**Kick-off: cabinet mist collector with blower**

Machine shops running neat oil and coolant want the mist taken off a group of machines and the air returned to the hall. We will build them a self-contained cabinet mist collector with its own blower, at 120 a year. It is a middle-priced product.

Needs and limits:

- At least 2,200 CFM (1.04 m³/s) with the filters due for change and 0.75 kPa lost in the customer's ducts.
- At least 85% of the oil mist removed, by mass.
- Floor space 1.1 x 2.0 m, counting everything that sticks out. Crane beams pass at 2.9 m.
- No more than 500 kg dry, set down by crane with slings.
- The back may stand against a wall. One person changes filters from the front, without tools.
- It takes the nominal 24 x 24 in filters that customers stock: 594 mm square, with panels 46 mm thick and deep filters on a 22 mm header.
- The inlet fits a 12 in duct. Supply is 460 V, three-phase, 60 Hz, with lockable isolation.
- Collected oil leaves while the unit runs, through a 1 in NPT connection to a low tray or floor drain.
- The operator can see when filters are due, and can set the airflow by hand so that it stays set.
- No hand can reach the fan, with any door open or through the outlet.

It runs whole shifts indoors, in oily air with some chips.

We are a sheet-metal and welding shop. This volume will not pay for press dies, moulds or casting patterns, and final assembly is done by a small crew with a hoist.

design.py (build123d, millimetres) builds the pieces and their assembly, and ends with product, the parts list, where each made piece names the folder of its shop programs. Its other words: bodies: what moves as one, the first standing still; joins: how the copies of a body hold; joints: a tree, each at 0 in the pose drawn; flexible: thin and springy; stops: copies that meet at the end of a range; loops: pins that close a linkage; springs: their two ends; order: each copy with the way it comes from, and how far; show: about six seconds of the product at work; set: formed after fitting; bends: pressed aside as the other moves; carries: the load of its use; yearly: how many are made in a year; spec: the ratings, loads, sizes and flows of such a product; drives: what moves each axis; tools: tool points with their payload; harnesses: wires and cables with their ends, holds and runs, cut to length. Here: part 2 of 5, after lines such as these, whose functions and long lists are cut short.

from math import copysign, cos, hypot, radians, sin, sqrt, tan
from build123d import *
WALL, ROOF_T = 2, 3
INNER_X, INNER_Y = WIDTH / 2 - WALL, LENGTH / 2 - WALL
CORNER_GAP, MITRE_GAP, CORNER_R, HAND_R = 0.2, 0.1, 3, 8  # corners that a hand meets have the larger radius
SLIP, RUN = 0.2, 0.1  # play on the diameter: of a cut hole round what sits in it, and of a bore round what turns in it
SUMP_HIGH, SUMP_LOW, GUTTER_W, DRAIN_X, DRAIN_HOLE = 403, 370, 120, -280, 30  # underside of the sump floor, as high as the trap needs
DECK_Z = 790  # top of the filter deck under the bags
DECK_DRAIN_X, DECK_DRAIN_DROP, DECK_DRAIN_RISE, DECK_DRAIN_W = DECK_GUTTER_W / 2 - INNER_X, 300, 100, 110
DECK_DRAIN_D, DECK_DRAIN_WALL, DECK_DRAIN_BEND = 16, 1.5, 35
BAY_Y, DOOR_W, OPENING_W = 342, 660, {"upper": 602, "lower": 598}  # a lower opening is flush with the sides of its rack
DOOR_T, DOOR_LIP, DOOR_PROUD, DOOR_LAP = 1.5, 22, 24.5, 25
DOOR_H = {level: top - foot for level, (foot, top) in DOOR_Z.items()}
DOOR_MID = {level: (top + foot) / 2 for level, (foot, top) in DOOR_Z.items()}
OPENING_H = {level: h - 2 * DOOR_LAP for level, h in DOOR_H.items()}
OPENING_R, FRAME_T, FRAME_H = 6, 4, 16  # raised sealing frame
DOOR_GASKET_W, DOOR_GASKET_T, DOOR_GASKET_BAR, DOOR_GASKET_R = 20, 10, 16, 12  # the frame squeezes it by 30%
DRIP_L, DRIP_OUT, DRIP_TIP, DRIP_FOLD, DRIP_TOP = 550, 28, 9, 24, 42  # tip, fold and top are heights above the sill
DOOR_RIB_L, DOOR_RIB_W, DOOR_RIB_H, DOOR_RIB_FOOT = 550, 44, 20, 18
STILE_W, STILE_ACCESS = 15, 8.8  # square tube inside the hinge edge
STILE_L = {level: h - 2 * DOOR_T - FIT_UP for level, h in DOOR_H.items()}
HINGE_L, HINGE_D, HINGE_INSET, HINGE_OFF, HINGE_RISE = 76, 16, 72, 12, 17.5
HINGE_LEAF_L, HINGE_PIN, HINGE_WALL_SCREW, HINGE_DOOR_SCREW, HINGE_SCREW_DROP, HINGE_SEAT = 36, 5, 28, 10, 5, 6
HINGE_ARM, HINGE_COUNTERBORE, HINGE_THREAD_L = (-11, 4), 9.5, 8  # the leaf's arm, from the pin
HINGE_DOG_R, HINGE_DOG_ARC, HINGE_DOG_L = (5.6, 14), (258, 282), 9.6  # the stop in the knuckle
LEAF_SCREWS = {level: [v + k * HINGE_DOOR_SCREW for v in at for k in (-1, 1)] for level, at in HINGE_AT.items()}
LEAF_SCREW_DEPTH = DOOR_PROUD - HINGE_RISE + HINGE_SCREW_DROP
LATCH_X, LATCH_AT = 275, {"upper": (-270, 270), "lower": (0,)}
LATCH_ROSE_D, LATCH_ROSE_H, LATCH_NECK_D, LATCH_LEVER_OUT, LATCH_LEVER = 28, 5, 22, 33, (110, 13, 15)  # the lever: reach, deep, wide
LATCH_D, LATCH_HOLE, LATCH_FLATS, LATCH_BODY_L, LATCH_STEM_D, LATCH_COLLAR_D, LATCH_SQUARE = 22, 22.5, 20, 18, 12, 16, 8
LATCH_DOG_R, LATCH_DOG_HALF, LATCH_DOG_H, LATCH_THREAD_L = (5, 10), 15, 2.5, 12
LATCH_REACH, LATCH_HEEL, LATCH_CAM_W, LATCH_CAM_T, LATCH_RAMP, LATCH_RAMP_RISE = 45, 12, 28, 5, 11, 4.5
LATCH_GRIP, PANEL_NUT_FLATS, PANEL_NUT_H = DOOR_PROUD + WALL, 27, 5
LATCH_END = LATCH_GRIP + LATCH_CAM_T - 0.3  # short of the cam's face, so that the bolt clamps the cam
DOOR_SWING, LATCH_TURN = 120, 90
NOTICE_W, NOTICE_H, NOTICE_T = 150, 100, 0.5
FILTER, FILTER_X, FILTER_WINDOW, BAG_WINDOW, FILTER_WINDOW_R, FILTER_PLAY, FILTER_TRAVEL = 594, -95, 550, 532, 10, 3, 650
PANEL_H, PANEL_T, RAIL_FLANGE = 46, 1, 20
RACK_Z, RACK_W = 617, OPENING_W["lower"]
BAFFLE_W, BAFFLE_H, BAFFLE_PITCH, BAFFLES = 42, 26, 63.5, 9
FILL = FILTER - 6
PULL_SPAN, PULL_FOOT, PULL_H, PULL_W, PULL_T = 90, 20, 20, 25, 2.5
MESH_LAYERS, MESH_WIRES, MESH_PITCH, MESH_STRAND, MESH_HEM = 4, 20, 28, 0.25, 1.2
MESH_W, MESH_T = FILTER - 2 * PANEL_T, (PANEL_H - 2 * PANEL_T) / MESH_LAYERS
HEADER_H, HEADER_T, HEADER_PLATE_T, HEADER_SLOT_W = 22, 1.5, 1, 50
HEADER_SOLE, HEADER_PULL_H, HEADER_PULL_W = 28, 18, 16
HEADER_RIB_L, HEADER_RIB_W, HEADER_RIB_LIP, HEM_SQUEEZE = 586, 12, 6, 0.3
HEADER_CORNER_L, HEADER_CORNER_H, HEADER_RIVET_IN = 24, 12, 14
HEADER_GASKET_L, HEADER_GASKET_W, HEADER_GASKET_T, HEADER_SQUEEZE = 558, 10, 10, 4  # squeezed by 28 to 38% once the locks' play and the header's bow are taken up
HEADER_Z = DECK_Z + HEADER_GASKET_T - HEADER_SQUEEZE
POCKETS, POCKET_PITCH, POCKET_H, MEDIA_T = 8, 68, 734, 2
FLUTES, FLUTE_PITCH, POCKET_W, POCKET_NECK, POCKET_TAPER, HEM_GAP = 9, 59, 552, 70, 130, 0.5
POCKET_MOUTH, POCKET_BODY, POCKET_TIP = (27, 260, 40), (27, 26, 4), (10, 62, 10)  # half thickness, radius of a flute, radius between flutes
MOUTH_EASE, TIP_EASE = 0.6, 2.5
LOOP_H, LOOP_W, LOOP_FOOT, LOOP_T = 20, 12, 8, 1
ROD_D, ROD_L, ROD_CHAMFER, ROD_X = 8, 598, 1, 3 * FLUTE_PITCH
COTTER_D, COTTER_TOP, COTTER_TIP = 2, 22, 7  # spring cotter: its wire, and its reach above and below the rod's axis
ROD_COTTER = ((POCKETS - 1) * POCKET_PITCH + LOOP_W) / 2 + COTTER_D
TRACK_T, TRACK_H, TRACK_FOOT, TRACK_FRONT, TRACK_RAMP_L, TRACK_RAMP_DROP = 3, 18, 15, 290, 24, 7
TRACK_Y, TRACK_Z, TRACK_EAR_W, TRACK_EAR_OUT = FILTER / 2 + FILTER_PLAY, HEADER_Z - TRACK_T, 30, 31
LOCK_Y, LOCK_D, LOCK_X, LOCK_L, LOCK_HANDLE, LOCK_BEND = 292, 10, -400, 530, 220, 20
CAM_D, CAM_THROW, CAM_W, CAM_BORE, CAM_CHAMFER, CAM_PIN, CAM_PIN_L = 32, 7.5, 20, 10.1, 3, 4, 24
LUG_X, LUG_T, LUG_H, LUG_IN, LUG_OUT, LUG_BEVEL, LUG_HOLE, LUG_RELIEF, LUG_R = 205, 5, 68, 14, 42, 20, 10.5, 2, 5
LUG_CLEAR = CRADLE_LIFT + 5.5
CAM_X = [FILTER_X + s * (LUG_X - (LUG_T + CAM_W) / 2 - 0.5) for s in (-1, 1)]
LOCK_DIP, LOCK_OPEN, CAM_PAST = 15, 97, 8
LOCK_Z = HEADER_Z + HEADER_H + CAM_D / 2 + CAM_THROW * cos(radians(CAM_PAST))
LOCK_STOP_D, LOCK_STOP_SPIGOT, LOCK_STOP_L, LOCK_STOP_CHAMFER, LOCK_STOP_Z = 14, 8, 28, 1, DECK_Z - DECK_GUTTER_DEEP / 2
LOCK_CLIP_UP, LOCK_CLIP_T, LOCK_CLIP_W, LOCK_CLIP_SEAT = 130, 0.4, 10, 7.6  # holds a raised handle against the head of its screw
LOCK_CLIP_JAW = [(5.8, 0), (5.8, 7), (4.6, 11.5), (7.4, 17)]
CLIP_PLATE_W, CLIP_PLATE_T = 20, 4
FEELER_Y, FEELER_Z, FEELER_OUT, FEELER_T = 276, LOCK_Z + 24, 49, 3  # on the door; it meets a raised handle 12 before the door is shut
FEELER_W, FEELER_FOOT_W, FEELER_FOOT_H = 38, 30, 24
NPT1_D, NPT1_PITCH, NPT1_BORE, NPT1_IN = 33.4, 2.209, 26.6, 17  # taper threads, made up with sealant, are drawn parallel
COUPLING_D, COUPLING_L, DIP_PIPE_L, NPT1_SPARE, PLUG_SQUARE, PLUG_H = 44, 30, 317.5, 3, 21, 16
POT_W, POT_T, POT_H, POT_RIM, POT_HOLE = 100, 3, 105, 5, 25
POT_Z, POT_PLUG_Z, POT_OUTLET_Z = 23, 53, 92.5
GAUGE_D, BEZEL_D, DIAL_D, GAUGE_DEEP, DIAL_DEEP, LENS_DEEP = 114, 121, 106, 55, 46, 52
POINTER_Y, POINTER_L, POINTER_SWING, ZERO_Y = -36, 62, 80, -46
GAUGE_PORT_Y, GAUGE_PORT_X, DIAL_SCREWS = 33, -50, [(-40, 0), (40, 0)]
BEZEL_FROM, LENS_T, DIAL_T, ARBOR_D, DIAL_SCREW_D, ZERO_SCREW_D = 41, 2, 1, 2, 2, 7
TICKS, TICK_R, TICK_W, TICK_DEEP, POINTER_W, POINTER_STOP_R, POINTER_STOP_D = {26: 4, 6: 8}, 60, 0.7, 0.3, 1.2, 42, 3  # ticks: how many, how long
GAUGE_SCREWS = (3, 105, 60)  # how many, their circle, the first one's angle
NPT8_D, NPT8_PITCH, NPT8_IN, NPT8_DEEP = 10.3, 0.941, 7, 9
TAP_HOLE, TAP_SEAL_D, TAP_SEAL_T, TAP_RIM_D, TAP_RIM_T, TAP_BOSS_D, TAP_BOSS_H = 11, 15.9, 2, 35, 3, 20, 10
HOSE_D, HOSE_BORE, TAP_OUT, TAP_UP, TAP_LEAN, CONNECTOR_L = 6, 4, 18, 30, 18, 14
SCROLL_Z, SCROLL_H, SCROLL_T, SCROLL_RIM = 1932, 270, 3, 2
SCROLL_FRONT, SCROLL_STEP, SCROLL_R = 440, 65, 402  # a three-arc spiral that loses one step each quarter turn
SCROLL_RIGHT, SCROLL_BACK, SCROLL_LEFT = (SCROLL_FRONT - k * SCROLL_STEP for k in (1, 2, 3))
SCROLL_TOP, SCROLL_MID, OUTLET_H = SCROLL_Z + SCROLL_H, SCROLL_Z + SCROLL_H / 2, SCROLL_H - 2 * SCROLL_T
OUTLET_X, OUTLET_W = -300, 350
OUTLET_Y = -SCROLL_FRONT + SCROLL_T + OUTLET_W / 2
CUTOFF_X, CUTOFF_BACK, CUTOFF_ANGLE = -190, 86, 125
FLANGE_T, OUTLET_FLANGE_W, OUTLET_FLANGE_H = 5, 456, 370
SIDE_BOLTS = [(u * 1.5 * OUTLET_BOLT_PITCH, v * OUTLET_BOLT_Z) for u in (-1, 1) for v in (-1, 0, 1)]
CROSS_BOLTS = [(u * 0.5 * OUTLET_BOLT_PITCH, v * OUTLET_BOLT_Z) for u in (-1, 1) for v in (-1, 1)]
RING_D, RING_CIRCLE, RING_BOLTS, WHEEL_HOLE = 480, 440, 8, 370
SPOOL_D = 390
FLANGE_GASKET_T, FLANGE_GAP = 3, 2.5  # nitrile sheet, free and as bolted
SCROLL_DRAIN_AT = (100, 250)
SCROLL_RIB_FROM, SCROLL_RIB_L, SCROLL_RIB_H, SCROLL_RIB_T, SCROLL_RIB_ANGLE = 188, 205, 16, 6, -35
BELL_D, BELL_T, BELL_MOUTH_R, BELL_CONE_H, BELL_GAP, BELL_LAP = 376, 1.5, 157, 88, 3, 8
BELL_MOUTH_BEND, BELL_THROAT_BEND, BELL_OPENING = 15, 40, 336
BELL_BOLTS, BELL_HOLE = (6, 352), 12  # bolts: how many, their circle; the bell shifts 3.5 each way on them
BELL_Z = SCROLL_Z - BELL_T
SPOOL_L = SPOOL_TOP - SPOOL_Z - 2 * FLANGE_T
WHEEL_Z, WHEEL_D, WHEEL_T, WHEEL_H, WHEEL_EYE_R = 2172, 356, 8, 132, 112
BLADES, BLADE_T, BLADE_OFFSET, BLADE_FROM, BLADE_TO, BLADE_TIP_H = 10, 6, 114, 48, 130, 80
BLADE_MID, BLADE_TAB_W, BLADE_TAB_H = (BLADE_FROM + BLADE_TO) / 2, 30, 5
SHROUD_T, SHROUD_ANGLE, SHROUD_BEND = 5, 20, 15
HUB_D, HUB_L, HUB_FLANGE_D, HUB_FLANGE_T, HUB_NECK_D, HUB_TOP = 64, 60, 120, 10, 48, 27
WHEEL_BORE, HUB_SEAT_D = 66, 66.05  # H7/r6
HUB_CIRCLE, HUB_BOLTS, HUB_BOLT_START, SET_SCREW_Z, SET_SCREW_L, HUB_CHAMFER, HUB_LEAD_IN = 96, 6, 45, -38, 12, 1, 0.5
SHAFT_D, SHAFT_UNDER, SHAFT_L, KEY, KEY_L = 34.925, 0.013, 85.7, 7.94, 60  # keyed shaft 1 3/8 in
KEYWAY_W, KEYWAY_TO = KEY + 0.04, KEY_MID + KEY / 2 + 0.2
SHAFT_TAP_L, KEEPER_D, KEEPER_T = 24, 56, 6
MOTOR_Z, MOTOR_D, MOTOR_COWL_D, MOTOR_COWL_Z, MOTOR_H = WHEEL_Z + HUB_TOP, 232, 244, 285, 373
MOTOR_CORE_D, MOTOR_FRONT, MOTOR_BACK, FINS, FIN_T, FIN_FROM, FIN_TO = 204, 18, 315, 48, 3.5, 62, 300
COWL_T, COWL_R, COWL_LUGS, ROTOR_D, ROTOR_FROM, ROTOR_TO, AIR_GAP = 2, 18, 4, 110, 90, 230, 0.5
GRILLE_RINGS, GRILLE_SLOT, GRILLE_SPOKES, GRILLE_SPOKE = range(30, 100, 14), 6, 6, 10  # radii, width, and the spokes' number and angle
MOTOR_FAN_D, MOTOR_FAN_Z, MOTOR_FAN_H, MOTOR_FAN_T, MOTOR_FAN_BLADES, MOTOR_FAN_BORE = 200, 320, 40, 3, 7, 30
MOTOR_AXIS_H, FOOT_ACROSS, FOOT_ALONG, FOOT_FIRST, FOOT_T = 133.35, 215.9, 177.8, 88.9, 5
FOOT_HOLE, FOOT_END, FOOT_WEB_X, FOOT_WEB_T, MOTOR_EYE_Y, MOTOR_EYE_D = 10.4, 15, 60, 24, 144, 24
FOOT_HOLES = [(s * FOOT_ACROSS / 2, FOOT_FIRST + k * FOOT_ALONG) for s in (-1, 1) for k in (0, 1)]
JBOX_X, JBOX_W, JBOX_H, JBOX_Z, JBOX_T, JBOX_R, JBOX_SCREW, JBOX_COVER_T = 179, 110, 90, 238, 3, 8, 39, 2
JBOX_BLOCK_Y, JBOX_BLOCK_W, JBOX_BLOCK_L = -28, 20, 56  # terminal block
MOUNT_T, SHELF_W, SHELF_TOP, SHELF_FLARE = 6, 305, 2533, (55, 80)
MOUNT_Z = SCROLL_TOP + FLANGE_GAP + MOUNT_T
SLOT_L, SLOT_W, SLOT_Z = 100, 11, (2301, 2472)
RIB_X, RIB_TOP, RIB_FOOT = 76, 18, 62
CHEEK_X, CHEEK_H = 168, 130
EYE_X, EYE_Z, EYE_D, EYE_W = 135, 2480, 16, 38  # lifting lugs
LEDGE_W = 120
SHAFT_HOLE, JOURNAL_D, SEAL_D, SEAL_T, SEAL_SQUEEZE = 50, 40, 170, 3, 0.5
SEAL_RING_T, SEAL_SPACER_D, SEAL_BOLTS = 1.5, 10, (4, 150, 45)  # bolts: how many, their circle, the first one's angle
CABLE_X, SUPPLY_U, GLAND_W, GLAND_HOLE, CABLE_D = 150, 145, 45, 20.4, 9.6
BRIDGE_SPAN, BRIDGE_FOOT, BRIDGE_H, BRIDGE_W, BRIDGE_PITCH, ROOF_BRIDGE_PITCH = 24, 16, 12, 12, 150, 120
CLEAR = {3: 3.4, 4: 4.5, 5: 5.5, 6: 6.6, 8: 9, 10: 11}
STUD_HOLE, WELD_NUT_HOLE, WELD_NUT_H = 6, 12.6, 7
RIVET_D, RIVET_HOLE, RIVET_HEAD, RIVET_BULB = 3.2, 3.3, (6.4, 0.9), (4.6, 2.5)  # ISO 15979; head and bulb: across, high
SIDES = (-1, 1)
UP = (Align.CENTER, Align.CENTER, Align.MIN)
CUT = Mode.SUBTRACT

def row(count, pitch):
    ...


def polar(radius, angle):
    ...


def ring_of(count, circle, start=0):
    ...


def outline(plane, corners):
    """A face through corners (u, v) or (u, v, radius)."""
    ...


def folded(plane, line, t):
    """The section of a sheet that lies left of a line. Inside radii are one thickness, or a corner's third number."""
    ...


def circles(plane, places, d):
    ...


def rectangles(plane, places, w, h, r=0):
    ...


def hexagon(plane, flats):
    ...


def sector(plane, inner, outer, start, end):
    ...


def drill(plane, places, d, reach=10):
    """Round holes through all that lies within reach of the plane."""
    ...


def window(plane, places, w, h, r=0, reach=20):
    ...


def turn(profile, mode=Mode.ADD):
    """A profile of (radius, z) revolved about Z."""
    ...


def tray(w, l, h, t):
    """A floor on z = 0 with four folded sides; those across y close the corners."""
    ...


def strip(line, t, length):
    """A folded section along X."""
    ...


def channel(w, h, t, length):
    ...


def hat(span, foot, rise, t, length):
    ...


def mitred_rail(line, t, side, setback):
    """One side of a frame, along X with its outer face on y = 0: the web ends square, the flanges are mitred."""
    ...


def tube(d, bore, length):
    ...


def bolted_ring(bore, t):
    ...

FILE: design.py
def make_deck_drain():
    """A tube whose U holds oil against the drop across the filters, and drains at up to 1.7 kPa."""
    low, w = -DECK_DRAIN_DROP, DECK_DRAIN_W
    with BuildPart() as piece:
        with BuildLine() as path:
            FilletPolyline((0, 0, 0), (0, 0, low), (0, w, low), (0, w, low + DECK_DRAIN_RISE), radius=DECK_DRAIN_BEND)
        with BuildSketch():
            Circle(DECK_DRAIN_D / 2)
            Circle(DECK_DRAIN_D / 2 - DECK_DRAIN_WALL, mode=CUT)
        sweep(path=path.line)
    return piece.part


def make_cable_bridge():
    return hat(BRIDGE_SPAN, BRIDGE_FOOT, BRIDGE_H - WALL, WALL, BRIDGE_W)


# Doors: x across with the hinges at -x, y along the hinges, z inward from the outer face

def latch_holes(places):
    with BuildSketch(mode=Mode.PRIVATE) as holes:
        with Locations(*places):
            Circle(LATCH_HOLE / 2)
        add(rectangles(Plane.XY, places, LATCH_FLATS + SLIP, LATCH_FLATS + SLIP), mode=Mode.INTERSECT)
    extrude(holes.sketch, DOOR_T, mode=CUT)


def door(level):
    with BuildPart() as piece:
        tray(DOOR_W, DOOR_H[level], DOOR_LIP, DOOR_T)
        latch_holes([(LATCH_X, v) for v in LATCH_AT[level]])
        drill(Plane.YZ.offset(-DOOR_W / 2), [(v, LEAF_SCREW_DEPTH) for v in LEAF_SCREWS[level]], CLEAR[5])
    return piece.part


def make_upper_door():
    return door("upper")


def make_lower_door():
    return door("lower")


def door_stile(level):
    """Leads the hinges' load into the door's upper and lower lips. It lies along Z; the screw heads pass its +X wall."""
    with BuildPart() as piece:
        with BuildSketch():
            RectangleRounded(STILE_W, STILE_W, 2 * DOOR_T)
            RectangleRounded(STILE_W - 2 * DOOR_T, STILE_W - 2 * DOOR_T, DOOR_T, mode=CUT)
        extrude(amount=STILE_L[level] / 2, both=True)
        for s, d in zip(SIDES, (CLEAR[5], STILE_ACCESS)):
            drill(Plane.YZ.offset(s * STILE_W / 2), [(0, v) for v in LEAF_SCREWS[level]], d, STILE_W / 2)
    return piece.part


def make_upper_door_stile():
    return door_stile("upper")


def make_lower_door_stile():
    return door_stile("lower")


def make_door_stiffener():
    """Keeps a tall door flat against the suction."""
    return hat(DOOR_RIB_W, DOOR_RIB_FOOT, DOOR_RIB_H, DOOR_T, DOOR_RIB_L)


def door_frame(level):
    """Flat bar bent round an opening, with its butt weld at the top."""
    x, y, r = OPENING_W[level] / 2 + FRAME_T, OPENING_H[level] / 2 + FRAME_T, OPENING_R
    line = [(-MITRE_GAP, y), (-x, y, r), (-x, -y, r), (x, -y, r), (x, y, r), (MITRE_GAP, y)]
    with BuildPart() as piece:
        extrude(folded(Plane.XY, line, FRAME_T), FRAME_H)
    return piece.part


def make_upper_door_frame():
    return door_frame("upper")


def make_lower_door_frame():
    return door_frame("lower")


def door_gasket(level):
    w, h = OPENING_W[level] + FRAME_T, OPENING_H[level] + FRAME_T
    with BuildPart() as piece:
        extrude(rectangles(Plane.XY, [(0, 0)], w + DOOR_GASKET_W, h + DOOR_GASKET_W, DOOR_GASKET_R), DOOR_GASKET_T)
        window(Plane.XY, [(0, 0)], w - DOOR_GASKET_W, h - DOOR_GASKET_W, CORNER_R)
        if level == "lower":
            extrude(rectangles(Plane.XY, [(0, RACK_Z + WALL / 2 - DOOR_MID[level])], w, DOOR_GASKET_BAR), DOOR_GASKET_T)
    return piece.part


def make_upper_door_gasket():
    return door_gasket("upper")


def make_lower_door_gasket():
    return door_gasket("lower")


def make_drip_edge():
    """Leads oil from the door back over the sill, which lies at y = 0, into the deck's gutter or the sump."""
    return strip([(DRIP_TIP, DRIP_OUT), (DRIP_FOLD, 0), (DRIP_TOP, 0)], DOOR_T, DRIP_L)


def make_lock_feeler():
    """Reaches in over a shut lock handle and strikes a raised one. It widens beyond the door's gasket."""
    neck = DOOR_GASKET_T + FEELER_T
    with BuildPart() as piece:
        extrude(folded(Plane.YZ, [(FEELER_T - FEELER_FOOT_H, 0), (FEELER_T, 0), (FEELER_T, FEELER_OUT)], FEELER_T), FEELER_FOOT_W / 2, both=True)
        extrude(rectangles(Plane.XZ, [(0, (neck + FEELER_OUT) / 2)], FEELER_W, FEELER_OUT - neck, 1), -FEELER_T)
    return piece.part


def make_door_notice():
    """Says to stop the fan, and to open the door only when the wheel has run down."""
    with BuildPart() as piece:
        extrude(rectangles(Plane.XY, [(0, 0)], NOTICE_W, NOTICE_H, CORNER_R), NOTICE_T)
    return piece.part


def make_hinge_base():
    """Z is the pin, X points to the door, Y away from the wall."""
    with BuildPart() as piece:
        Cylinder(HINGE_D / 2, HINGE_L)
        Box(HINGE_D, HINGE_RISE, HINGE_L, align=(Align.CENTER, Align.MAX, Align.CENTER))
        Box(HINGE_D, 2 * (HINGE_OFF + 1), HINGE_LEAF_L + SLIP, mode=CUT)
        Cylinder(HINGE_PIN / 2, HINGE_LEAF_L + 1)
        extrude(sector(Plane.XY, *HINGE_DOG_R, *HINGE_DOG_ARC), HINGE_DOG_L / 2, both=True)
        screws = [(0, s * HINGE_WALL_SCREW) for s in SIDES]
        drill(Plane.XZ, screws, CLEAR[5], HINGE_RISE)
        drill(Plane.XZ, screws, HINGE_COUNTERBORE, HINGE_RISE - HINGE_SEAT)
    return piece.part


def make_hinge_leaf():
    (low, high), (inner, outer), (start, end) = HINGE_ARM, HINGE_DOG_R, HINGE_DOG_ARC
    with BuildPart() as piece:
        Cylinder(HINGE_D / 2, HINGE_LEAF_L)
        extrude(outline(Plane.XY, [(0, high), (3, low), (HINGE_OFF, low), (HINGE_OFF, high)]), HINGE_LEAF_L / 2, both=True)
        Cylinder((HINGE_PIN + RUN) / 2, HINGE_LEAF_L, mode=CUT)
        extrude(sector(Plane.XY, inner - SLIP, outer, start - DOOR_SWING, end + 3), HINGE_DOG_L / 2 + SLIP, both=True, mode=CUT)
        drill(Plane.YZ.offset(HINGE_OFF), [(-HINGE_SCREW_DROP, s * HINGE_DOOR_SCREW) for s in SIDES], 5, HINGE_THREAD_L)
    return piece.part


def make_latch_housing():
    with BuildPart() as piece:
        Cylinder(LATCH_D / 2, LATCH_BODY_L, align=UP)
        Box(LATCH_FLATS, LATCH_FLATS, LATCH_BODY_L, align=UP, mode=Mode.INTERSECT)
        turn([(0, 0), (0, -LATCH_ROSE_H), (LATCH_ROSE_D / 2, -LATCH_ROSE_H, 2), (LATCH_ROSE_D / 2, 0)])
        drill(Plane.XY, [(0, 0)], LATCH_STEM_D + RUN, LATCH_BODY_L)
        extrude(sector(Plane.XY.offset(-LATCH_ROSE_H), *LATCH_DOG_R, -LATCH_DOG_HALF, LATCH_TURN + LATCH_DOG_HALF), LATCH_DOG_H, mode=CUT)
    return piece.part


def latch_spindle(head):
    """What turns in a latch's housing; head is the profile outside it, from the axis."""
    stem, neck, collar, (inner, outer) = LATCH_STEM_D / 2, LATCH_NECK_D / 2, LATCH_COLLAR_D / 2, LATCH_DOG_R
    front, back = -LATCH_ROSE_H - RUN / 2, LATCH_BODY_L + RUN / 2
    turn([*head, (neck, front), (stem, front), (stem, back), (collar, back), (collar, LATCH_GRIP), (0, LATCH_GRIP)])
    extrude(sector(Plane.XY.offset(LATCH_DOG_H - LATCH_ROSE_H - SLIP), inner, outer - SLIP, -LATCH_DOG_HALF, LATCH_DOG_HALF), -LATCH_DOG_H)
    extrude(rectangles(Plane.XY, [(0, 0)], LATCH_SQUARE, LATCH_SQUARE), LATCH_END)
    drill(Plane.XY.offset(LATCH_END), [(0, 0)], 6, LATCH_THREAD_L)


def make_latch_handle():
    stem, neck, root, (reach, deep, wide) = LATCH_STEM_D / 2, LATCH_NECK_D / 2, 3 - LATCH_LEVER_OUT, LATCH_LEVER
    with BuildPart() as piece:
        latch_spindle([(0, root), (stem, root), (stem + 1, -14), (neck, -10)])
        extrude(rectangles(Plane.YZ, [((neck - reach) / 2, -LATCH_LEVER_OUT)], neck + reach, deep, 6), wide / 2, both=True)
    return piece.part


def make_panel_nut():
    return lock_nut(LATCH_D, PANEL_NUT_FLATS, PANEL_NUT_H)


def latch_tongue(reach):
    """A latch's cam with a lead-in ramp on each flank."""
    y, rise = LATCH_CAM_W / 2, LATCH_RAMP_RISE
    extrude(outline(Plane.XY, [(-LATCH_HEEL, -y, 11), (reach, -y, 5), (reach, y, 5), (-LATCH_HEEL, y, 11)]), LATCH_CAM_T)
    for s in SIDES:
        extrude(outline(Plane.YZ.offset(reach / 3), [(s * (y - LATCH_RAMP), 0), (s * y, 0), (s * y, rise)]), reach, mode=CUT)
    window(Plane.XY, [(0, 0)], LATCH_SQUARE + RUN, LATCH_SQUARE + RUN)


def make_latch_cam():
    with BuildPart() as piece:
        latch_tongue(LATCH_REACH)
        tip = [(LATCH_REACH - LATCH_RAMP, 0), (LATCH_REACH, 0), (LATCH_REACH, LATCH_RAMP_RISE)]
        extrude(outline(Plane.XZ, tip), LATCH_CAM_W / 2, both=True, mode=CUT)
    return piece.part


# Filters and their locks

def make_filter_rail():
    return mitred_rail([(RAIL_FLANGE, PANEL_H), (0, PANEL_H), (0, 0), (RAIL_FLANGE, 0)], PANEL_T, FILTER, 2 * PANEL_T)


def make_impinger_baffle():
    return channel(BAFFLE_W, BAFFLE_H, PANEL_T, FILL)


def make_filter_pull():
    return hat(PULL_SPAN, PULL_FOOT, PULL_H, PULL_T, PULL_W)


def make_mesh_layer():
    """A mat of crimped plies, knitted from 0.25 aluminium wire, 65 kg/m3."""
    edge = (MESH_W + MESH_STRAND) / 2 - MESH_HEM
    wires = [-edge, *(u + MESH_PITCH / 4 for u in row(MESH_WIRES, MESH_PITCH)), edge]
    gaps = [(a + MESH_STRAND / 2, b - MESH_STRAND / 2) for a, b in zip(wires, wires[1:])]
    cells = [Wire.make_polygon([(x0, y0), (x1, y0), (x1, y1), (x0, y1)]) for x0, x1 in gaps for y0, y1 in gaps]
    with BuildPart() as piece:
        extrude(Face(Wire.make_rect(MESH_W, MESH_W), cells), MESH_T, dir=(0, 0, 1), clean=False)
        chamfer(piece.edges().group_by(SortBy.LENGTH)[-1], PANEL_T)
    return piece.part


def make_header_rail():
    with BuildPart() as piece:
        add(mitred_rail([(RAIL_FLANGE, HEADER_H), (0, HEADER_H), (0, 0), (HEADER_SOLE, 0)], HEADER_T, FILTER, 2 * HEADER_T))
        drill(Plane.XZ, [(s * (FILTER / 2 - HEADER_RIVET_IN), HEADER_H / 2) for s in SIDES], RIVET_HOLE)
    return piece.part


def make_header_pull():
    return hat(PULL_SPAN, PULL_FOOT, HEADER_PULL_H, PULL_T, HEADER_PULL_W)


def make_header_corner():
    """Riveted inside the webs of two rails; the origin is the middle of its heel."""
    with BuildPart() as piece:
        extrude(folded(Plane.XY, [(0, HEADER_CORNER_L), (0, 0), (HEADER_CORNER_L, 0)], HEADER_T), HEADER_CORNER_H / 2, both=True)
        for leg in (Plane.XZ, Plane.YZ):
            drill(leg, [(HEADER_RIVET_IN - HEADER_T, 0)], RIVET_HOLE)
    return piece.part


def make_header_rib():
    """Lies between two pockets with its ends under the rails' flanges, and holds both hems down on the plate."""
    y, h = HEADER_RIB_W / 2, HEADER_H - 2 * HEADER_T - HEADER_PLATE_T - MEDIA_T + HEM_SQUEEZE
    return strip([(HEADER_RIB_LIP - y, h), (-y, h), (-y, 0), (y, 0)], HEADER_PLATE_T, HEADER_RIB_L)


def make_header_plate():
    with BuildPart() as piece:
        with BuildSketch():
            RectangleRounded(FILL, FILL, CORNER_R)
            with GridLocations(0, POCKET_PITCH, 1, POCKETS):
                SlotCenterToCenter((FLUTES - 1) * FLUTE_PITCH, HEADER_SLOT_W, mode=CUT)
        extrude(amount=HEADER_PLATE_T)
    return piece.part


def make_header_gasket():
    with BuildPart() as piece:
        extrude(rectangles(Plane.XY, [(0, 0)], HEADER_GASKET_L, HEADER_GASKET_L, 2 * CORNER_R), HEADER_GASKET_T)
        window(Plane.XY, [(0, 0)], HEADER_GASKET_L - 2 * HEADER_GASKET_W, HEADER_GASKET_L - 2 * HEADER_GASKET_W, CORNER_R)
    return piece.part


def pocket_section(z, shape, inset):
    half, flute, stitch = shape[0] - inset, shape[1] - inset, shape[2] + inset
    share = flute / (flute + stitch)
    dip = flute + stitch - sqrt((flute + stitch) ** 2 - FLUTE_PITCH**2 / 4)
    crests, u, v = row(FLUTES, FLUTE_PITCH), share * FLUTE_PITCH / 2, half - share * dip
    turns = [(crests[0], half), *(p for x in crests[:-1] for p in ((x + u, v), (x + FLUTE_PITCH - u, v))), (crests[-1], half)]
    with BuildSketch(Plane.XY.offset(z)) as sketch:
        with BuildLine():
            for s in SIDES:
                for k, (a, b) in enumerate(zip(turns, turns[1:])):
                    RadiusArc(Vector(a) * s, Vector(b) * s, -stitch if k % 2 else flute)
                CenterArc((s * crests[-1], 0), half, -90 * s, 180)
        make_face()
    return sketch.sketch


def pocket_room(inset):
    """A pocket as the air fills it: open at its mouth, tubes between its rows of stitches, flat at its tip."""
    top, ease = POCKET_H - inset, inset * (1 - tan(radians(22.5)))  # mouth and tip are eased at 45 degrees
    root, mouth, tip = MEDIA_T - inset, MOUTH_EASE + ease, TIP_EASE - ease
    levels = [(root, POCKET_MOUTH, inset - mouth), (root + mouth, POCKET_MOUTH, inset), (POCKET_NECK, POCKET_BODY, inset),
              (POCKET_H - POCKET_TAPER, POCKET_BODY, inset), (top - tip, POCKET_TIP, inset), (top, POCKET_TIP, inset + tip)]
    with BuildPart() as room:
        loft([pocket_section(*level) for level in levels], ruled=True)
    return room.part


def make_pocket_panel():
    """Half a pocket, with a hem at its mouth; two are overlocked along both sides and the tip, and stitched together between the flutes."""
    with BuildPart() as piece:
        Box(POCKET_W, POCKET_PITCH - HEM_GAP, MEDIA_T, align=UP)
        add(pocket_room(0))
        add(pocket_room(MEDIA_T), mode=CUT)
        split(bisect_by=Plane.ZX)
    return piece.part


def make_pocket_loop():
    y, r = ROD_D / 2 + 0.5, ROD_D / 2
    return strip([(-y - LOOP_FOOT, 0), (-y, 0), (-y, LOOP_H, r), (y, LOOP_H, r), (y, 0), (y + LOOP_FOOT, 0)], LOOP_T, LOOP_W)


def make_support_rod():
    """Two spring cotters keep the loops on the rod while the bag is loaded, and pull out by hand."""
    with BuildPart() as piece:
        Cylinder(ROD_D / 2, ROD_L)
        chamfer(piece.edges().filter_by(GeomType.CIRCLE), ROD_CHAMFER)
        drill(Plane.XZ, [(0, s * ROD_COTTER) for s in SIDES], COTTER_D + SLIP)
    return piece.part


def make_rod_cotter():
    """One leg passes the rod, the other grips it from outside; the bow of the outer leg is drawn straight."""
    outer = (ROD_D + COTTER_D + RUN) / 2
    with BuildPart() as piece:
        with BuildLine() as path:
            FilletPolyline((0, 0, -COTTER_TIP), (0, 0, COTTER_TOP), (outer, 0, COTTER_TOP), (outer, 0, -COTTER_D), radius=COTTER_D)
        sweep(circles(Plane.XY.offset(-COTTER_TIP), [(0, 0)], COTTER_D), path.line)
    return piece.part


def make_lock_bar():
    """The shaft lies along +X, the handle along +Y."""
    with BuildPart() as piece:
        with BuildLine() as path:
            FilletPolyline((LOCK_L, 0, 0), (0, 0, 0), (0, LOCK_HANDLE, 0), radius=LOCK_BEND)
        sweep(circles(Plane.YZ.offset(LOCK_L), [(0, 0)], LOCK_D), path.line)
        drill(Plane.XZ, [(x - LOCK_X, 0) for x in CAM_X], CAM_PIN)
    return piece.part


def make_lock_cam():
    with BuildPart() as piece:
        with Locations((CAM_THROW, 0)):
            Cylinder(CAM_D / 2, CAM_W)
        chamfer(piece.edges().filter_by(GeomType.CIRCLE), CAM_CHAMFER)
        drill(Plane.XY, [(0, 0)], CAM_BORE)
        drill(Plane.XZ.rotated((0, 0, CAM_PAST - LOCK_DIP)), [(0, 0)], CAM_PIN, CAM_D)
    return piece.part


def make_cam_pin():
    # a slotted spring pin, oversize when free, is drawn closed and as fitted
    return tube(CAM_PIN, 0.6 * CAM_PIN, CAM_PIN_L)


def make_lock_lug():
    """Stands on the deck and reaches over track and header; x runs outward from the lock bar, y up from the deck."""
    foot, axis, under = TRACK_Y + TRACK_T + LUG_RELIEF - LOCK_Y, LOCK_Z - DECK_Z, HEADER_Z + HEADER_H + LUG_CLEAR - DECK_Z
    corners = [(foot, 0), (LUG_OUT, 0), (LUG_OUT, LUG_H - LUG_BEVEL, LUG_R), (LUG_OUT - LUG_BEVEL, LUG_H, LUG_R),
               (-LUG_IN, LUG_H, LUG_R), (-LUG_IN, under, CORNER_R), (foot, under, CORNER_R)]
    with BuildPart() as piece:
        extrude(outline(Plane.XY, corners), LUG_T / 2, both=True)
        drill(Plane.XY, [(0, axis)], LUG_HOLE)
    return piece.part


def make_lock_stop():
    r, spigot = LOCK_STOP_D / 2, LOCK_STOP_SPIGOT / 2
    with BuildPart() as piece:
        turn([(0, 0), (spigot, 0), (spigot, WALL), (r, WALL), (r, LOCK_STOP_L), (0, LOCK_STOP_L)])
        chamfer(piece.edges().sort_by(Axis.Z)[-1], LOCK_STOP_CHAMFER)
    return piece.part


def make_lock_clip():
    with BuildPart() as piece:
        line = [(-y, z) for y, z in LOCK_CLIP_JAW[::-1]] + LOCK_CLIP_JAW
        extrude(folded(Plane.YZ, line, LOCK_CLIP_T), LOCK_CLIP_W / 2, both=True)
        drill(Plane.XY, [(0, 0)], CLEAR[4])
    return piece.part


def make_clip_plate():
    """Stands on edge on the door wall, behind a raised lock handle."""
    with BuildPart() as piece:
        extrude(rectangles(Plane.XY, [(0, 0)], CLIP_PLATE_W, 2 * (INNER_X + LOCK_X), 1), -CLIP_PLATE_T)
        drill(Plane.XY, [(0, 0)], 4)
    return piece.part


# Drain trap

def make_drain_coupling():
    return tube(COUPLING_D, NPT1_D, COUPLING_L)


def make_dip_pipe():
    return tube(NPT1_D, NPT1_BORE, DIP_PIPE_L)


def make_trap_pot():
    """Square tube with the clean-out toward the doors and the outlet behind; it has 14 times the area of the dip pipe's bore."""
    with BuildPart() as piece:
        with BuildSketch():
            RectangleRounded(POT_W, POT_W, 2 * POT_T)
            RectangleRounded(POT_W - 2 * POT_T, POT_W - 2 * POT_T, POT_T, mode=CUT)
        extrude(amount=POT_H)
        for s, z in zip(SIDES, (POT_PLUG_Z, POT_OUTLET_Z)):
            drill(Plane.YZ.offset(s * POT_W / 2), [(0, z - POT_Z)], POT_HOLE)
    return piece.part


def make_trap_floor():
    with BuildPart() as piece:
        extrude(rectangles(Plane.XY, [(0, 0)], POT_W + 2 * POT_RIM, POT_W + 2 * POT_RIM, HAND_R), POT_T)
    return piece.part


def make_trap_lid():
    with BuildPart() as piece:
        add(make_trap_floor())
        drill(Plane.XY, [(0, 0)], NPT1_D + SLIP)
    return piece.part


def make_trap_plug():
    with BuildPart() as piece:
        turn([(0, -NPT1_IN), (NPT1_D / 2, -NPT1_IN), (NPT1_D / 2, NPT1_SPARE), (0, NPT1_SPARE)])
        Box(PLUG_SQUARE, PLUG_SQUARE, PLUG_H, align=UP)
    return piece.part


# Gauge: z out from the wall, y up

def make_gauge_case():
    with BuildPart() as piece:
        turn([(0, 0), (GAUGE_D / 2, 0, 1), (GAUGE_D / 2, LENS_DEEP), (DIAL_D / 2, LENS_DEEP), (DIAL_D / 2, DIAL_DEEP - DIAL_T), (0, DIAL_DEEP - DIAL_T)])
        ports, face = [(s * GAUGE_PORT_Y, TAP_OUT) for s in SIDES], Plane.YZ.offset(GAUGE_PORT_X)
        extrude(circles(face, ports, 16), 15)
        extrude(circles(face, ports, 17), -10, mode=CUT)
        drill(face, ports, NPT8_D, NPT8_DEEP)
        drill(Plane.XY, [(0, 0)], NPT8_D, NPT8_DEEP)
        drill(Plane.XY, ring_of(*GAUGE_SCREWS), 3, 8)
    return piece.part


def make_gauge_bezel():
    r, rim, sight, lip = GAUGE_D / 2, BEZEL_D / 2, DIAL_D / 2, LENS_DEEP + LENS_T
    with BuildPart() as piece:
        turn([(r, BEZEL_FROM), (rim, BEZEL_FROM), (rim, GAUGE_DEEP, CORNER_R), (sight, GAUGE_DEEP), (sight, lip), (r, lip)])
    return piece.part


def make_gauge_lens():
    with BuildPart() as piece:
        extrude(circles(Plane.XY.offset(LENS_DEEP), [(0, 0)], GAUGE_D), LENS_T)
        drill(Plane.XY.offset(LENS_DEEP), [(0, ZERO_Y)], ZERO_SCREW_D)
    return piece.part


def make_gauge_dial():
    with BuildPart() as piece:
        face = Plane.XY.offset(DIAL_DEEP)
        extrude(circles(face, [(0, 0)], DIAL_D), 4)
        window(face, [(0, DIAL_D / 2 - 16)], DIAL_D, DIAL_D)  # what stays is the cover over the movement
        extrude(rectangles(face, [(0, POINTER_Y + 10)], 44, 30), 3, mode=CUT)
        extrude(circles(face, [(0, 0)], DIAL_D), -DIAL_T)
        with BuildSketch(face):
            with Locations((0, POINTER_Y)):
                for count, length in TICKS.items():
                    with PolarLocations(TICK_R + length / 2, count, 90 - POINTER_SWING / 2, POINTER_SWING, endpoint=True):
                        Rectangle(length, TICK_W)
        extrude(amount=-TICK_DEEP, mode=CUT)
        for s in SIDES:
            end = 90 + s * POINTER_SWING / 2
            peg = Vector(0, POINTER_Y) + Vector(polar(POINTER_STOP_R, end)) + Vector(polar((POINTER_STOP_D + POINTER_W) / 2, end + s * 90))
            extrude(circles(face, [peg], POINTER_STOP_D), 3)
        drill(face, [(0, POINTER_Y)], ARBOR_D + RUN, DIAL_T)
        drill(face, DIAL_SCREWS, DIAL_SCREW_D, DIAL_T)
    return piece.part


def make_gauge_pointer():
    arbor, hub, lift = ARBOR_D / 2, 3, RUN / 2
    with BuildPart() as piece:
        turn([(0, lift - DIAL_T), (arbor, lift - DIAL_T), (arbor, lift), (hub, lift), (hub, hub - lift), (0, hub - lift)])
        extrude(rectangles(Plane.XY.offset(hub / 2), [(POINTER_L / 2, 0)], POINTER_L, POINTER_W), POINTER_W / 2)
    return piece.part


def slotted_screw(head, height, shank, length):
    with BuildPart() as piece:
        turn([(0, -length), (shank / 2, -length), (shank / 2, 0), (head / 2, 0), (head / 2, height), (0, height)])
        window(Plane.XY.offset(height), [(0, 0)], head, 0.8, reach=0.6)
    return piece.part


def make_gauge_dial_screw():
    return slotted_screw(5, 1.2, DIAL_SCREW_D, DIAL_T)


def make_gauge_zero_screw():
    return slotted_screw(9, 1.5, ZERO_SCREW_D, 2 * LENS_T)


def tap_thread(flats, height, length=NPT8_IN):
    turn([(0, -length), (NPT8_D / 2, -length), (NPT8_D / 2, 0), (0, 0)])
    extrude(hexagon(Plane.XY, flats), height)


def make_hose_connector():
    with BuildPart() as piece:
        tap_thread(12, 8)
        Cylinder(5.5, CONNECTOR_L, align=UP)
        drill(Plane.XY, [(0, 0)], HOSE_BORE, CONNECTOR_L)
    return piece.part


def make_hose_elbow():
    with BuildPart() as piece:
        tap_thread(16, 6)
        turn([(0, 0), (7, 0), (7, TAP_OUT + 8, 2), (0, TAP_OUT + 8)])
        extrude(circles(Plane.XZ, [(0, TAP_OUT)], 10), -TAP_UP)
        extrude(hexagon(Plane((0, TAP_UP, TAP_OUT), z_dir=(0, -1, 0)), 12), 12)
        drill(Plane.XY, [(0, 0)], 5, TAP_OUT + 3)
        extrude(circles(Plane.XZ, [(0, TAP_OUT)], HOSE_BORE), -TAP_UP, mode=CUT)
    return piece.part


def make_tap_flange():
    """Its rim keeps the seal weld away from the thread."""
    bore, rim, boss = NPT8_D / 2, TAP_RIM_D / 2, TAP_BOSS_D / 2
    with BuildPart() as piece:
        turn([(bore, 0), (rim, 0), (rim, TAP_RIM_T), (boss, TAP_RIM_T), (boss, TAP_BOSS_H), (bore, TAP_BOSS_H)])
    return piece.part


def make_tap_seal():
    return tube(TAP_SEAL_D, NPT8_D + RUN, TAP_SEAL_T)


def make_port_plug():
    with BuildPart() as piece:
        turn([(0, -NPT8_IN), (NPT8_D / 2, -NPT8_IN), (NPT8_D / 2, 0), (0, 0)])
        extrude(hexagon(Plane.XY, 4.8), -4, mode=CUT)
    return piece.part


def make_clean_side_tap():
    """Screws through the wall into the back of the gauge, on a sealing washer."""
    with BuildPart() as piece:
        tap_thread(16, 7, NPT8_IN + WALL + TAP_SEAL_T)
        turn([(0, 7), (5.5, 7), (4, 20), (0, 20)])
        drill(Plane.XY, [(0, 0)], 3, 20)
    return piece.part


# Blower housing

def make_spool_tube():
    return tube(SPOOL_D, SPOOL_D - 2 * SCROLL_T, SPOOL_L)


def make_spool_flange():
    return bolted_ring(SPOOL_D - 2 * SCROLL_T, FLANGE_T)


def make_spool_gasket():
    """Seals each of the three round joints, from the roof up to the motor plate."""
    return bolted_ring(SPOOL_D, FLANGE_GASKET_T)


def bell_line():
    """The air side of the bell, from its throat to its rim."""
    throat, top = WHEEL_EYE_R - BELL_GAP - BELL_T, WHEEL_Z - WHEEL_H + BELL_LAP - BELL_Z
    return [(throat, top), (throat, BELL_CONE_H, BELL_THROAT_BEND), (BELL_MOUTH_R, 0, BELL_MOUTH_BEND), (BELL_D / 2, 0)]


def make_inlet_bell():
    """Goes in from the filter room, through the spool. It floats on its own bolts, and is locked once three shims have centred it in the wheel's eye."""
    with BuildPart() as piece:
        revolve(folded(Plane.XZ, bell_line(), BELL_T), Axis.Z)
        drill(Plane.XY, ring_of(*BELL_BOLTS), BELL_HOLE)
    return piece.part


def spiral(grow, radius):
    """Corners of the scroll, from the outlet round to the cutoff."""
    front, right, back, left = (size + grow for size in (SCROLL_FRONT, SCROLL_RIGHT, SCROLL_BACK, SCROLL_LEFT))
    return [(OUTLET_X, -front), (right, -front, radius), (right, back, radius - SCROLL_STEP), (-left, back, radius - 2 * SCROLL_STEP),
            (-left, OUTLET_Y + OUTLET_W / 2 + SCROLL_T + grow)]


def scroll_side(opening):
    corners = spiral(SCROLL_RIM, SCROLL_R + SCROLL_T + SCROLL_RIM)
    extrude(outline(Plane.XY, [*corners, (OUTLET_X, corners[-1][1])]), SCROLL_T)
    drill(Plane.XY, [(0, 0)], opening)
    drill(Plane.XY, ring_of(RING_BOLTS, RING_CIRCLE), WELD_NUT_HOLE)


def make_scroll_plate():
    with BuildPart() as piece:
        scroll_side(WHEEL_HOLE)
    return piece.part


def make_scroll_rib():
    """Under the scroll's top, from the motor's seat to the band: the motor then rocks at 48 and 79 Hz, either side of its 57.5."""
    with BuildPart() as piece:
        Box(SCROLL_RIB_L, SCROLL_RIB_T, SCROLL_RIB_H, align=(Align.MIN, Align.CENTER, Align.CENTER))
    return piece.part


def make_scroll_floor():
    """The lower plate, with a plugged drain for the oil that the wheel throws out of the air."""
    with BuildPart() as piece:
        scroll_side(BELL_OPENING)
        drill(Plane.XY, ring_of(*BELL_BOLTS), 5)
        drill(Plane.XY, [SCROLL_DRAIN_AT], DRAIN_HOLE)
    return piece.part


def make_scroll_band():
    with BuildPart() as piece:
        extrude(folded(Plane.XY, spiral(0, SCROLL_R), SCROLL_T), OUTLET_H)
    return piece.part


def make_scroll_cutoff():
    with BuildPart() as piece:
        extrude(folded(Plane.XY, [(OUTLET_X - CUTOFF_X, 0), (0, 0, 6), polar(CUTOFF_BACK, CUTOFF_ANGLE)], SCROLL_T), OUTLET_H)
    return piece.part


def outlet_frame(t):
    with BuildPart() as piece:
        extrude(rectangles(Plane.XY, [(0, 0)], OUTLET_FLANGE_W, OUTLET_FLANGE_H, CORNER_R), t)
        window(Plane.XY, [(0, 0)], OUTLET_W, OUTLET_H)
        drill(Plane.XY, SIDE_BOLTS + CROSS_BOLTS, CLEAR[10])
    return piece.part


def make_outlet_flange():
    return outlet_frame(FLANGE_T)


def make_outlet_gasket():
    return outlet_frame(FLANGE_GASKET_T)


# Wheel: z = 0 is the underside of the back plate

def shroud_z(radius):
    return -BLADE_TIP_H - (WHEEL_D / 2 - radius) * tan(radians(SHROUD_ANGLE))

def make_wheel_back_plate():
    """Its slots place the blades; the bore is turned after welding, true to the shroud's eye."""
    with BuildPart() as piece:
        Cylinder(WHEEL_D / 2, WHEEL_T, align=UP)
        with BuildSketch():
            with PolarLocations(BLADE_OFFSET + BLADE_T / 2, BLADES):
                with Locations((0, BLADE_MID)):
                    Rectangle(BLADE_T + SLIP, BLADE_TAB_W + SLIP)
        extrude(amount=WHEEL_T, mode=CUT)
        drill(Plane.XY, [(0, 0)], WHEEL_BORE)
        drill(Plane.XY, ring_of(HUB_BOLTS, HUB_CIRCLE, HUB_BOLT_START), CLEAR[8])
    return piece.part


def make_wheel_blade():
    """A flat blade with a tab that is plug welded in the back plate: x along its chord, y along the wheel's axis."""
    edge = [(s, shroud_z(hypot(BLADE_OFFSET + BLADE_T, s)) + 0.15) for s in (BLADE_FROM, (BLADE_FROM + BLADE_TO) / 2, BLADE_TO)]
    with BuildPart() as piece:
        with BuildSketch():
            with BuildLine():
                ThreePointArc(*edge)
                Polyline(edge[2], (BLADE_TO, 0), (BLADE_FROM, 0), edge[0])
            make_face()
            with Locations((BLADE_MID, 0)):
                Rectangle(BLADE_TAB_W, 2 * BLADE_TAB_H)
        extrude(amount=BLADE_T)
    return piece.part


def shroud_line():
    """The blades' side of the shroud, from its rim to its eye."""
    return [(WHEEL_D / 2, -BLADE_TIP_H), (WHEEL_EYE_R, shroud_z(WHEEL_EYE_R), SHROUD_BEND), (WHEEL_EYE_R, -WHEEL_H)]


def make_wheel_shroud():
    with BuildPart() as piece:
        revolve(folded(Plane.XZ, shroud_line(), SHROUD_T), Axis.Z)
    return piece.part


def make_wheel_hub():
    """Keyed hub 1 3/8 in; its seat is pressed into the back plate, and its neck bears on the shoulder of the motor shaft."""
    bore, spigot, seat, flange, neck, top = SHAFT_D / 2, HUB_D / 2, HUB_SEAT_D / 2, HUB_FLANGE_D / 2, HUB_NECK_D / 2, WHEEL_T + HUB_FLANGE_T
    with BuildPart() as piece:
        turn([(bore, -HUB_L), (spigot, -HUB_L), (spigot, -3 * HUB_CHAMFER), (seat, 0), (seat, WHEEL_T), (flange, WHEEL_T), (flange, top),
              (neck, top), (neck, HUB_TOP), (bore, HUB_TOP)])
        mouths, necks, spigots, _, rims = piece.edges().filter_by(GeomType.CIRCLE).group_by(SortBy.RADIUS)
        chamfer([spigots.sort_by(Axis.Z)[0], *rims, necks.sort_by(Axis.Z)[-1]], HUB_CHAMFER)
        chamfer(mouths, HUB_LEAD_IN)
        window(Plane.XY, [(KEYWAY_TO / 2, 0)], KEYWAY_TO, KEYWAY_W, reach=HUB_L)
        drill(Plane.XY, ring_of(HUB_BOLTS, HUB_CIRCLE, HUB_BOLT_START), 8, top)
        extrude(circles(Plane.YZ, [(0, SET_SCREW_Z)], 8), HUB_D, mode=CUT)
        extrude(circles(Plane.XZ, [(0, SET_SCREW_Z)], 8), -HUB_D, mode=CUT)
    return piece.part


def make_wheel_keeper():
    """Bolted to the end of the shaft, it draws the hanging wheel against the shoulder."""
    return tube(KEEPER_D, CLEAR[10], KEEPER_T)


def make_shaft_key():
    with BuildPart() as piece:
        Box(KEY, KEY, KEY_L, align=UP)
    return piece.part


# Motor and motor base

def make_motor_plate():
    with BuildPart() as piece:
        add(bolted_ring(SHAFT_HOLE, MOUNT_T))
        drill(Plane.XY, ring_of(*SEAL_BOLTS), 5)
    return piece.part


def make_motor_shelf():
    x, h = SHELF_W / 2, SHELF_TOP - MOUNT_Z
    half = [(CHEEK_X, 0), (CHEEK_X, SHELF_FLARE[0]), (x, SHELF_FLARE[1]), (x, h, HAND_R)]
    with BuildPart() as piece:
        with BuildSketch():
            add(outline(Plane.XY, half + [(-c[0], *c[1:]) for c in half[::-1]]))
            with Locations(*[(s * FOOT_ACROSS / 2, z - MOUNT_Z) for s in SIDES for z in SLOT_Z]):
                SlotOverall(SLOT_L, SLOT_W, rotation=90, mode=CUT)
        extrude(amount=MOUNT_T)
    return piece.part


def make_shelf_rib():
    h = SHELF_TOP - MOUNT_Z
    with BuildPart() as piece:
        extrude(outline(Plane.XY, [(0, 0), (RIB_FOOT, 0), (RIB_TOP, h, 6), (0, h)]), MOUNT_T / 2, both=True)
    return piece.part


def make_shelf_cheek():
    y = MOTOR_AXIS_H + MOUNT_T
    with BuildPart() as piece:
        extrude(outline(Plane.XY, [(-y, 0), (y, 0), (y, CHEEK_H, HAND_R), (-y, CHEEK_H, CORNER_R)]), MOUNT_T / 2, both=True)
    return piece.part


def make_motor_lug():
    """Stands on the motor plate against a cheek, with an eye for a shackle."""
    inner, outer, eye, r = EYE_X - EYE_W / 2, EYE_X + EYE_W / 2, EYE_Z - MOUNT_Z, EYE_W / 2 - 1
    with BuildPart() as piece:
        extrude(outline(Plane.XY, [(inner, 0), (CHEEK_X - MOUNT_T, 0), (CHEEK_X, MOUNT_T), (CHEEK_X, SHELF_FLARE[1]), (outer, CHEEK_H, r),
                                   (outer, eye + EYE_W / 2, r), (inner, eye + EYE_W / 2, r)]), MOUNT_T / 2, both=True)
        drill(Plane.XY, [(EYE_X, eye)], EYE_D)
    return piece.part


def make_motor_ledge():
    """The motor's foot stands on it: it sets the wheel's lap on the bell, and carries the motor while its bolts are slack."""
    with BuildPart() as piece:
        Box(LEDGE_W, MOTOR_Z + FOOT_FIRST - FOOT_END - MOUNT_Z, MOUNT_T, align=(Align.CENTER, Align.MIN, Align.MAX))
    return piece.part


def seal_disc(bore, hole, t):
    with BuildPart() as piece:
        Cylinder(SEAL_D / 2, t, align=UP)
        drill(Plane.XY, [(0, 0)], bore)
        drill(Plane.XY, ring_of(*SEAL_BOLTS), hole)
    return piece.part


def make_shaft_seal():
    return seal_disc(JOURNAL_D + SLIP, SEAL_SPACER_D + SLIP, SEAL_T)


def make_seal_ring():
    return seal_disc(SHAFT_HOLE, CLEAR[5], SEAL_RING_T)


def make_seal_spacer():
    """Lies in a hole of the felt, so that the ring's bolt clamps steel."""
    return tube(SEAL_SPACER_D, CLEAR[5], SEAL_T - SEAL_SQUEEZE)


def make_motor_case():
    """The origin is the shaft's shoulder; the feet face -Y and the conduit box +X."""
    r, core, foot_z = MOTOR_D / 2, MOTOR_CORE_D / 2, FOOT_FIRST + FOOT_ALONG / 2
    bore, gap = (JOURNAL_D + RUN) / 2, ROTOR_D / 2 + AIR_GAP
    with BuildPart() as piece:
        turn([(0, MOTOR_FRONT), (45, MOTOR_FRONT), (55, 24), (core + 6, 32, 12), (core + 6, FIN_FROM - 4), (core, FIN_FROM - 4),
              (core, MOTOR_BACK, 10), (0, MOTOR_BACK)])
        with BuildSketch(Plane.XY.offset(FIN_FROM)):
            with PolarLocations(core, FINS):
                Rectangle(MOTOR_D - MOTOR_CORE_D, FIN_T)
        extrude(amount=FIN_TO - FIN_FROM)
        with BuildSketch(Plane.XY.offset(MOTOR_COWL_Z)):  # seats of the cowl
            with PolarLocations(r, COWL_LUGS, 45):
                Rectangle(40, 12)
            Circle(MOTOR_COWL_D / 2 - COWL_T, mode=Mode.INTERSECT)
        extrude(amount=FIN_TO - MOTOR_COWL_Z)
        sole = Plane.XZ.offset(MOTOR_AXIS_H)
        extrude(rectangles(sole, [(0, foot_z)], FOOT_ACROSS + 28, FOOT_ALONG + 2 * FOOT_END, HAND_R), -FOOT_T)
        extrude(rectangles(sole, [(s * FOOT_WEB_X, foot_z) for s in SIDES], FOOT_WEB_T, FOOT_ALONG + 20), -70)
        drill(sole, FOOT_HOLES, FOOT_HOLE)
        extrude(rectangles(Plane.YZ, [(MOTOR_EYE_Y - 16, foot_z)], 80, 44, 20), 5, both=True)  # lifting eye
        drill(Plane.YZ, [(MOTOR_EYE_Y, foot_z)], MOTOR_EYE_D)
        mouth = Plane.YZ.offset(JBOX_X)
        extrude(rectangles(mouth, [(0, JBOX_Z)], JBOX_W, JBOX_H, JBOX_R), r + 2 - JBOX_X)
        extrude(rectangles(mouth, [(0, JBOX_Z)], 70, 60, JBOX_R), core - 10 - JBOX_X)
        window(mouth, [(0, JBOX_Z)], JBOX_W - 2 * JBOX_T, JBOX_H - 2 * JBOX_T, JBOX_R - JBOX_T, reach=JBOX_X - r - 5)
        extrude(rectangles(mouth, [(0, JBOX_Z + s * JBOX_SCREW) for s in SIDES], 10, 10), r + 4 - JBOX_X)
        drill(mouth, [(0, JBOX_Z + s * JBOX_SCREW) for s in SIDES], 4)
        extrude(rectangles(Plane.YZ.offset(r + 4), [(JBOX_BLOCK_Y - JBOX_BLOCK_W / 2, JBOX_Z)], JBOX_BLOCK_W, JBOX_BLOCK_L), CABLE_X + 4 - r)
        drill(Plane.XZ.offset(-JBOX_W / 2), [(CABLE_X, JBOX_Z)], GLAND_HOLE, JBOX_T + 1)
        turn([(0, MOTOR_FRONT), (bore, MOTOR_FRONT), (bore, ROTOR_FROM - RUN), (gap, ROTOR_FROM - RUN), (gap, ROTOR_TO + RUN), (bore, ROTOR_TO + RUN),
              (bore, MOTOR_BACK), (0, MOTOR_BACK)], CUT)
    return piece.part


def make_motor_cowl():
    """Leads the cooling air from its grille down along the fins."""
    outer, inner, ceiling = MOTOR_COWL_D / 2, MOTOR_COWL_D / 2 - COWL_T, MOTOR_H - COWL_T
    with BuildPart() as piece:
        turn([(inner, MOTOR_COWL_Z), (outer, MOTOR_COWL_Z), (outer, MOTOR_H, COWL_R), (0, MOTOR_H), (0, ceiling), (inner, ceiling, COWL_R - COWL_T)])
        pitch, half = 360 / GRILLE_SPOKES, GRILLE_SPOKE / 2
        for ring in GRILLE_RINGS:
            for k in range(GRILLE_SPOKES):
                extrude(sector(Plane.XY.offset(MOTOR_H), ring, ring + GRILLE_SLOT, k * pitch + half, (k + 1) * pitch - half), -COWL_T, mode=CUT)
    return piece.part


def make_motor_fan():
    bore, hub, r = MOTOR_FAN_BORE / 2, MOTOR_FAN_BORE / 2 + 8, MOTOR_FAN_D / 2
    with BuildPart() as piece:
        turn([(bore, 0), (r, 0), (r, MOTOR_FAN_T), (hub, MOTOR_FAN_T), (hub, MOTOR_FAN_H), (bore, MOTOR_FAN_H)])
        with BuildSketch():
            with PolarLocations((hub + r) / 2 - 1, MOTOR_FAN_BLADES):
                Rectangle(r - hub, MOTOR_FAN_T)
        extrude(amount=MOTOR_FAN_H)
    return piece.part
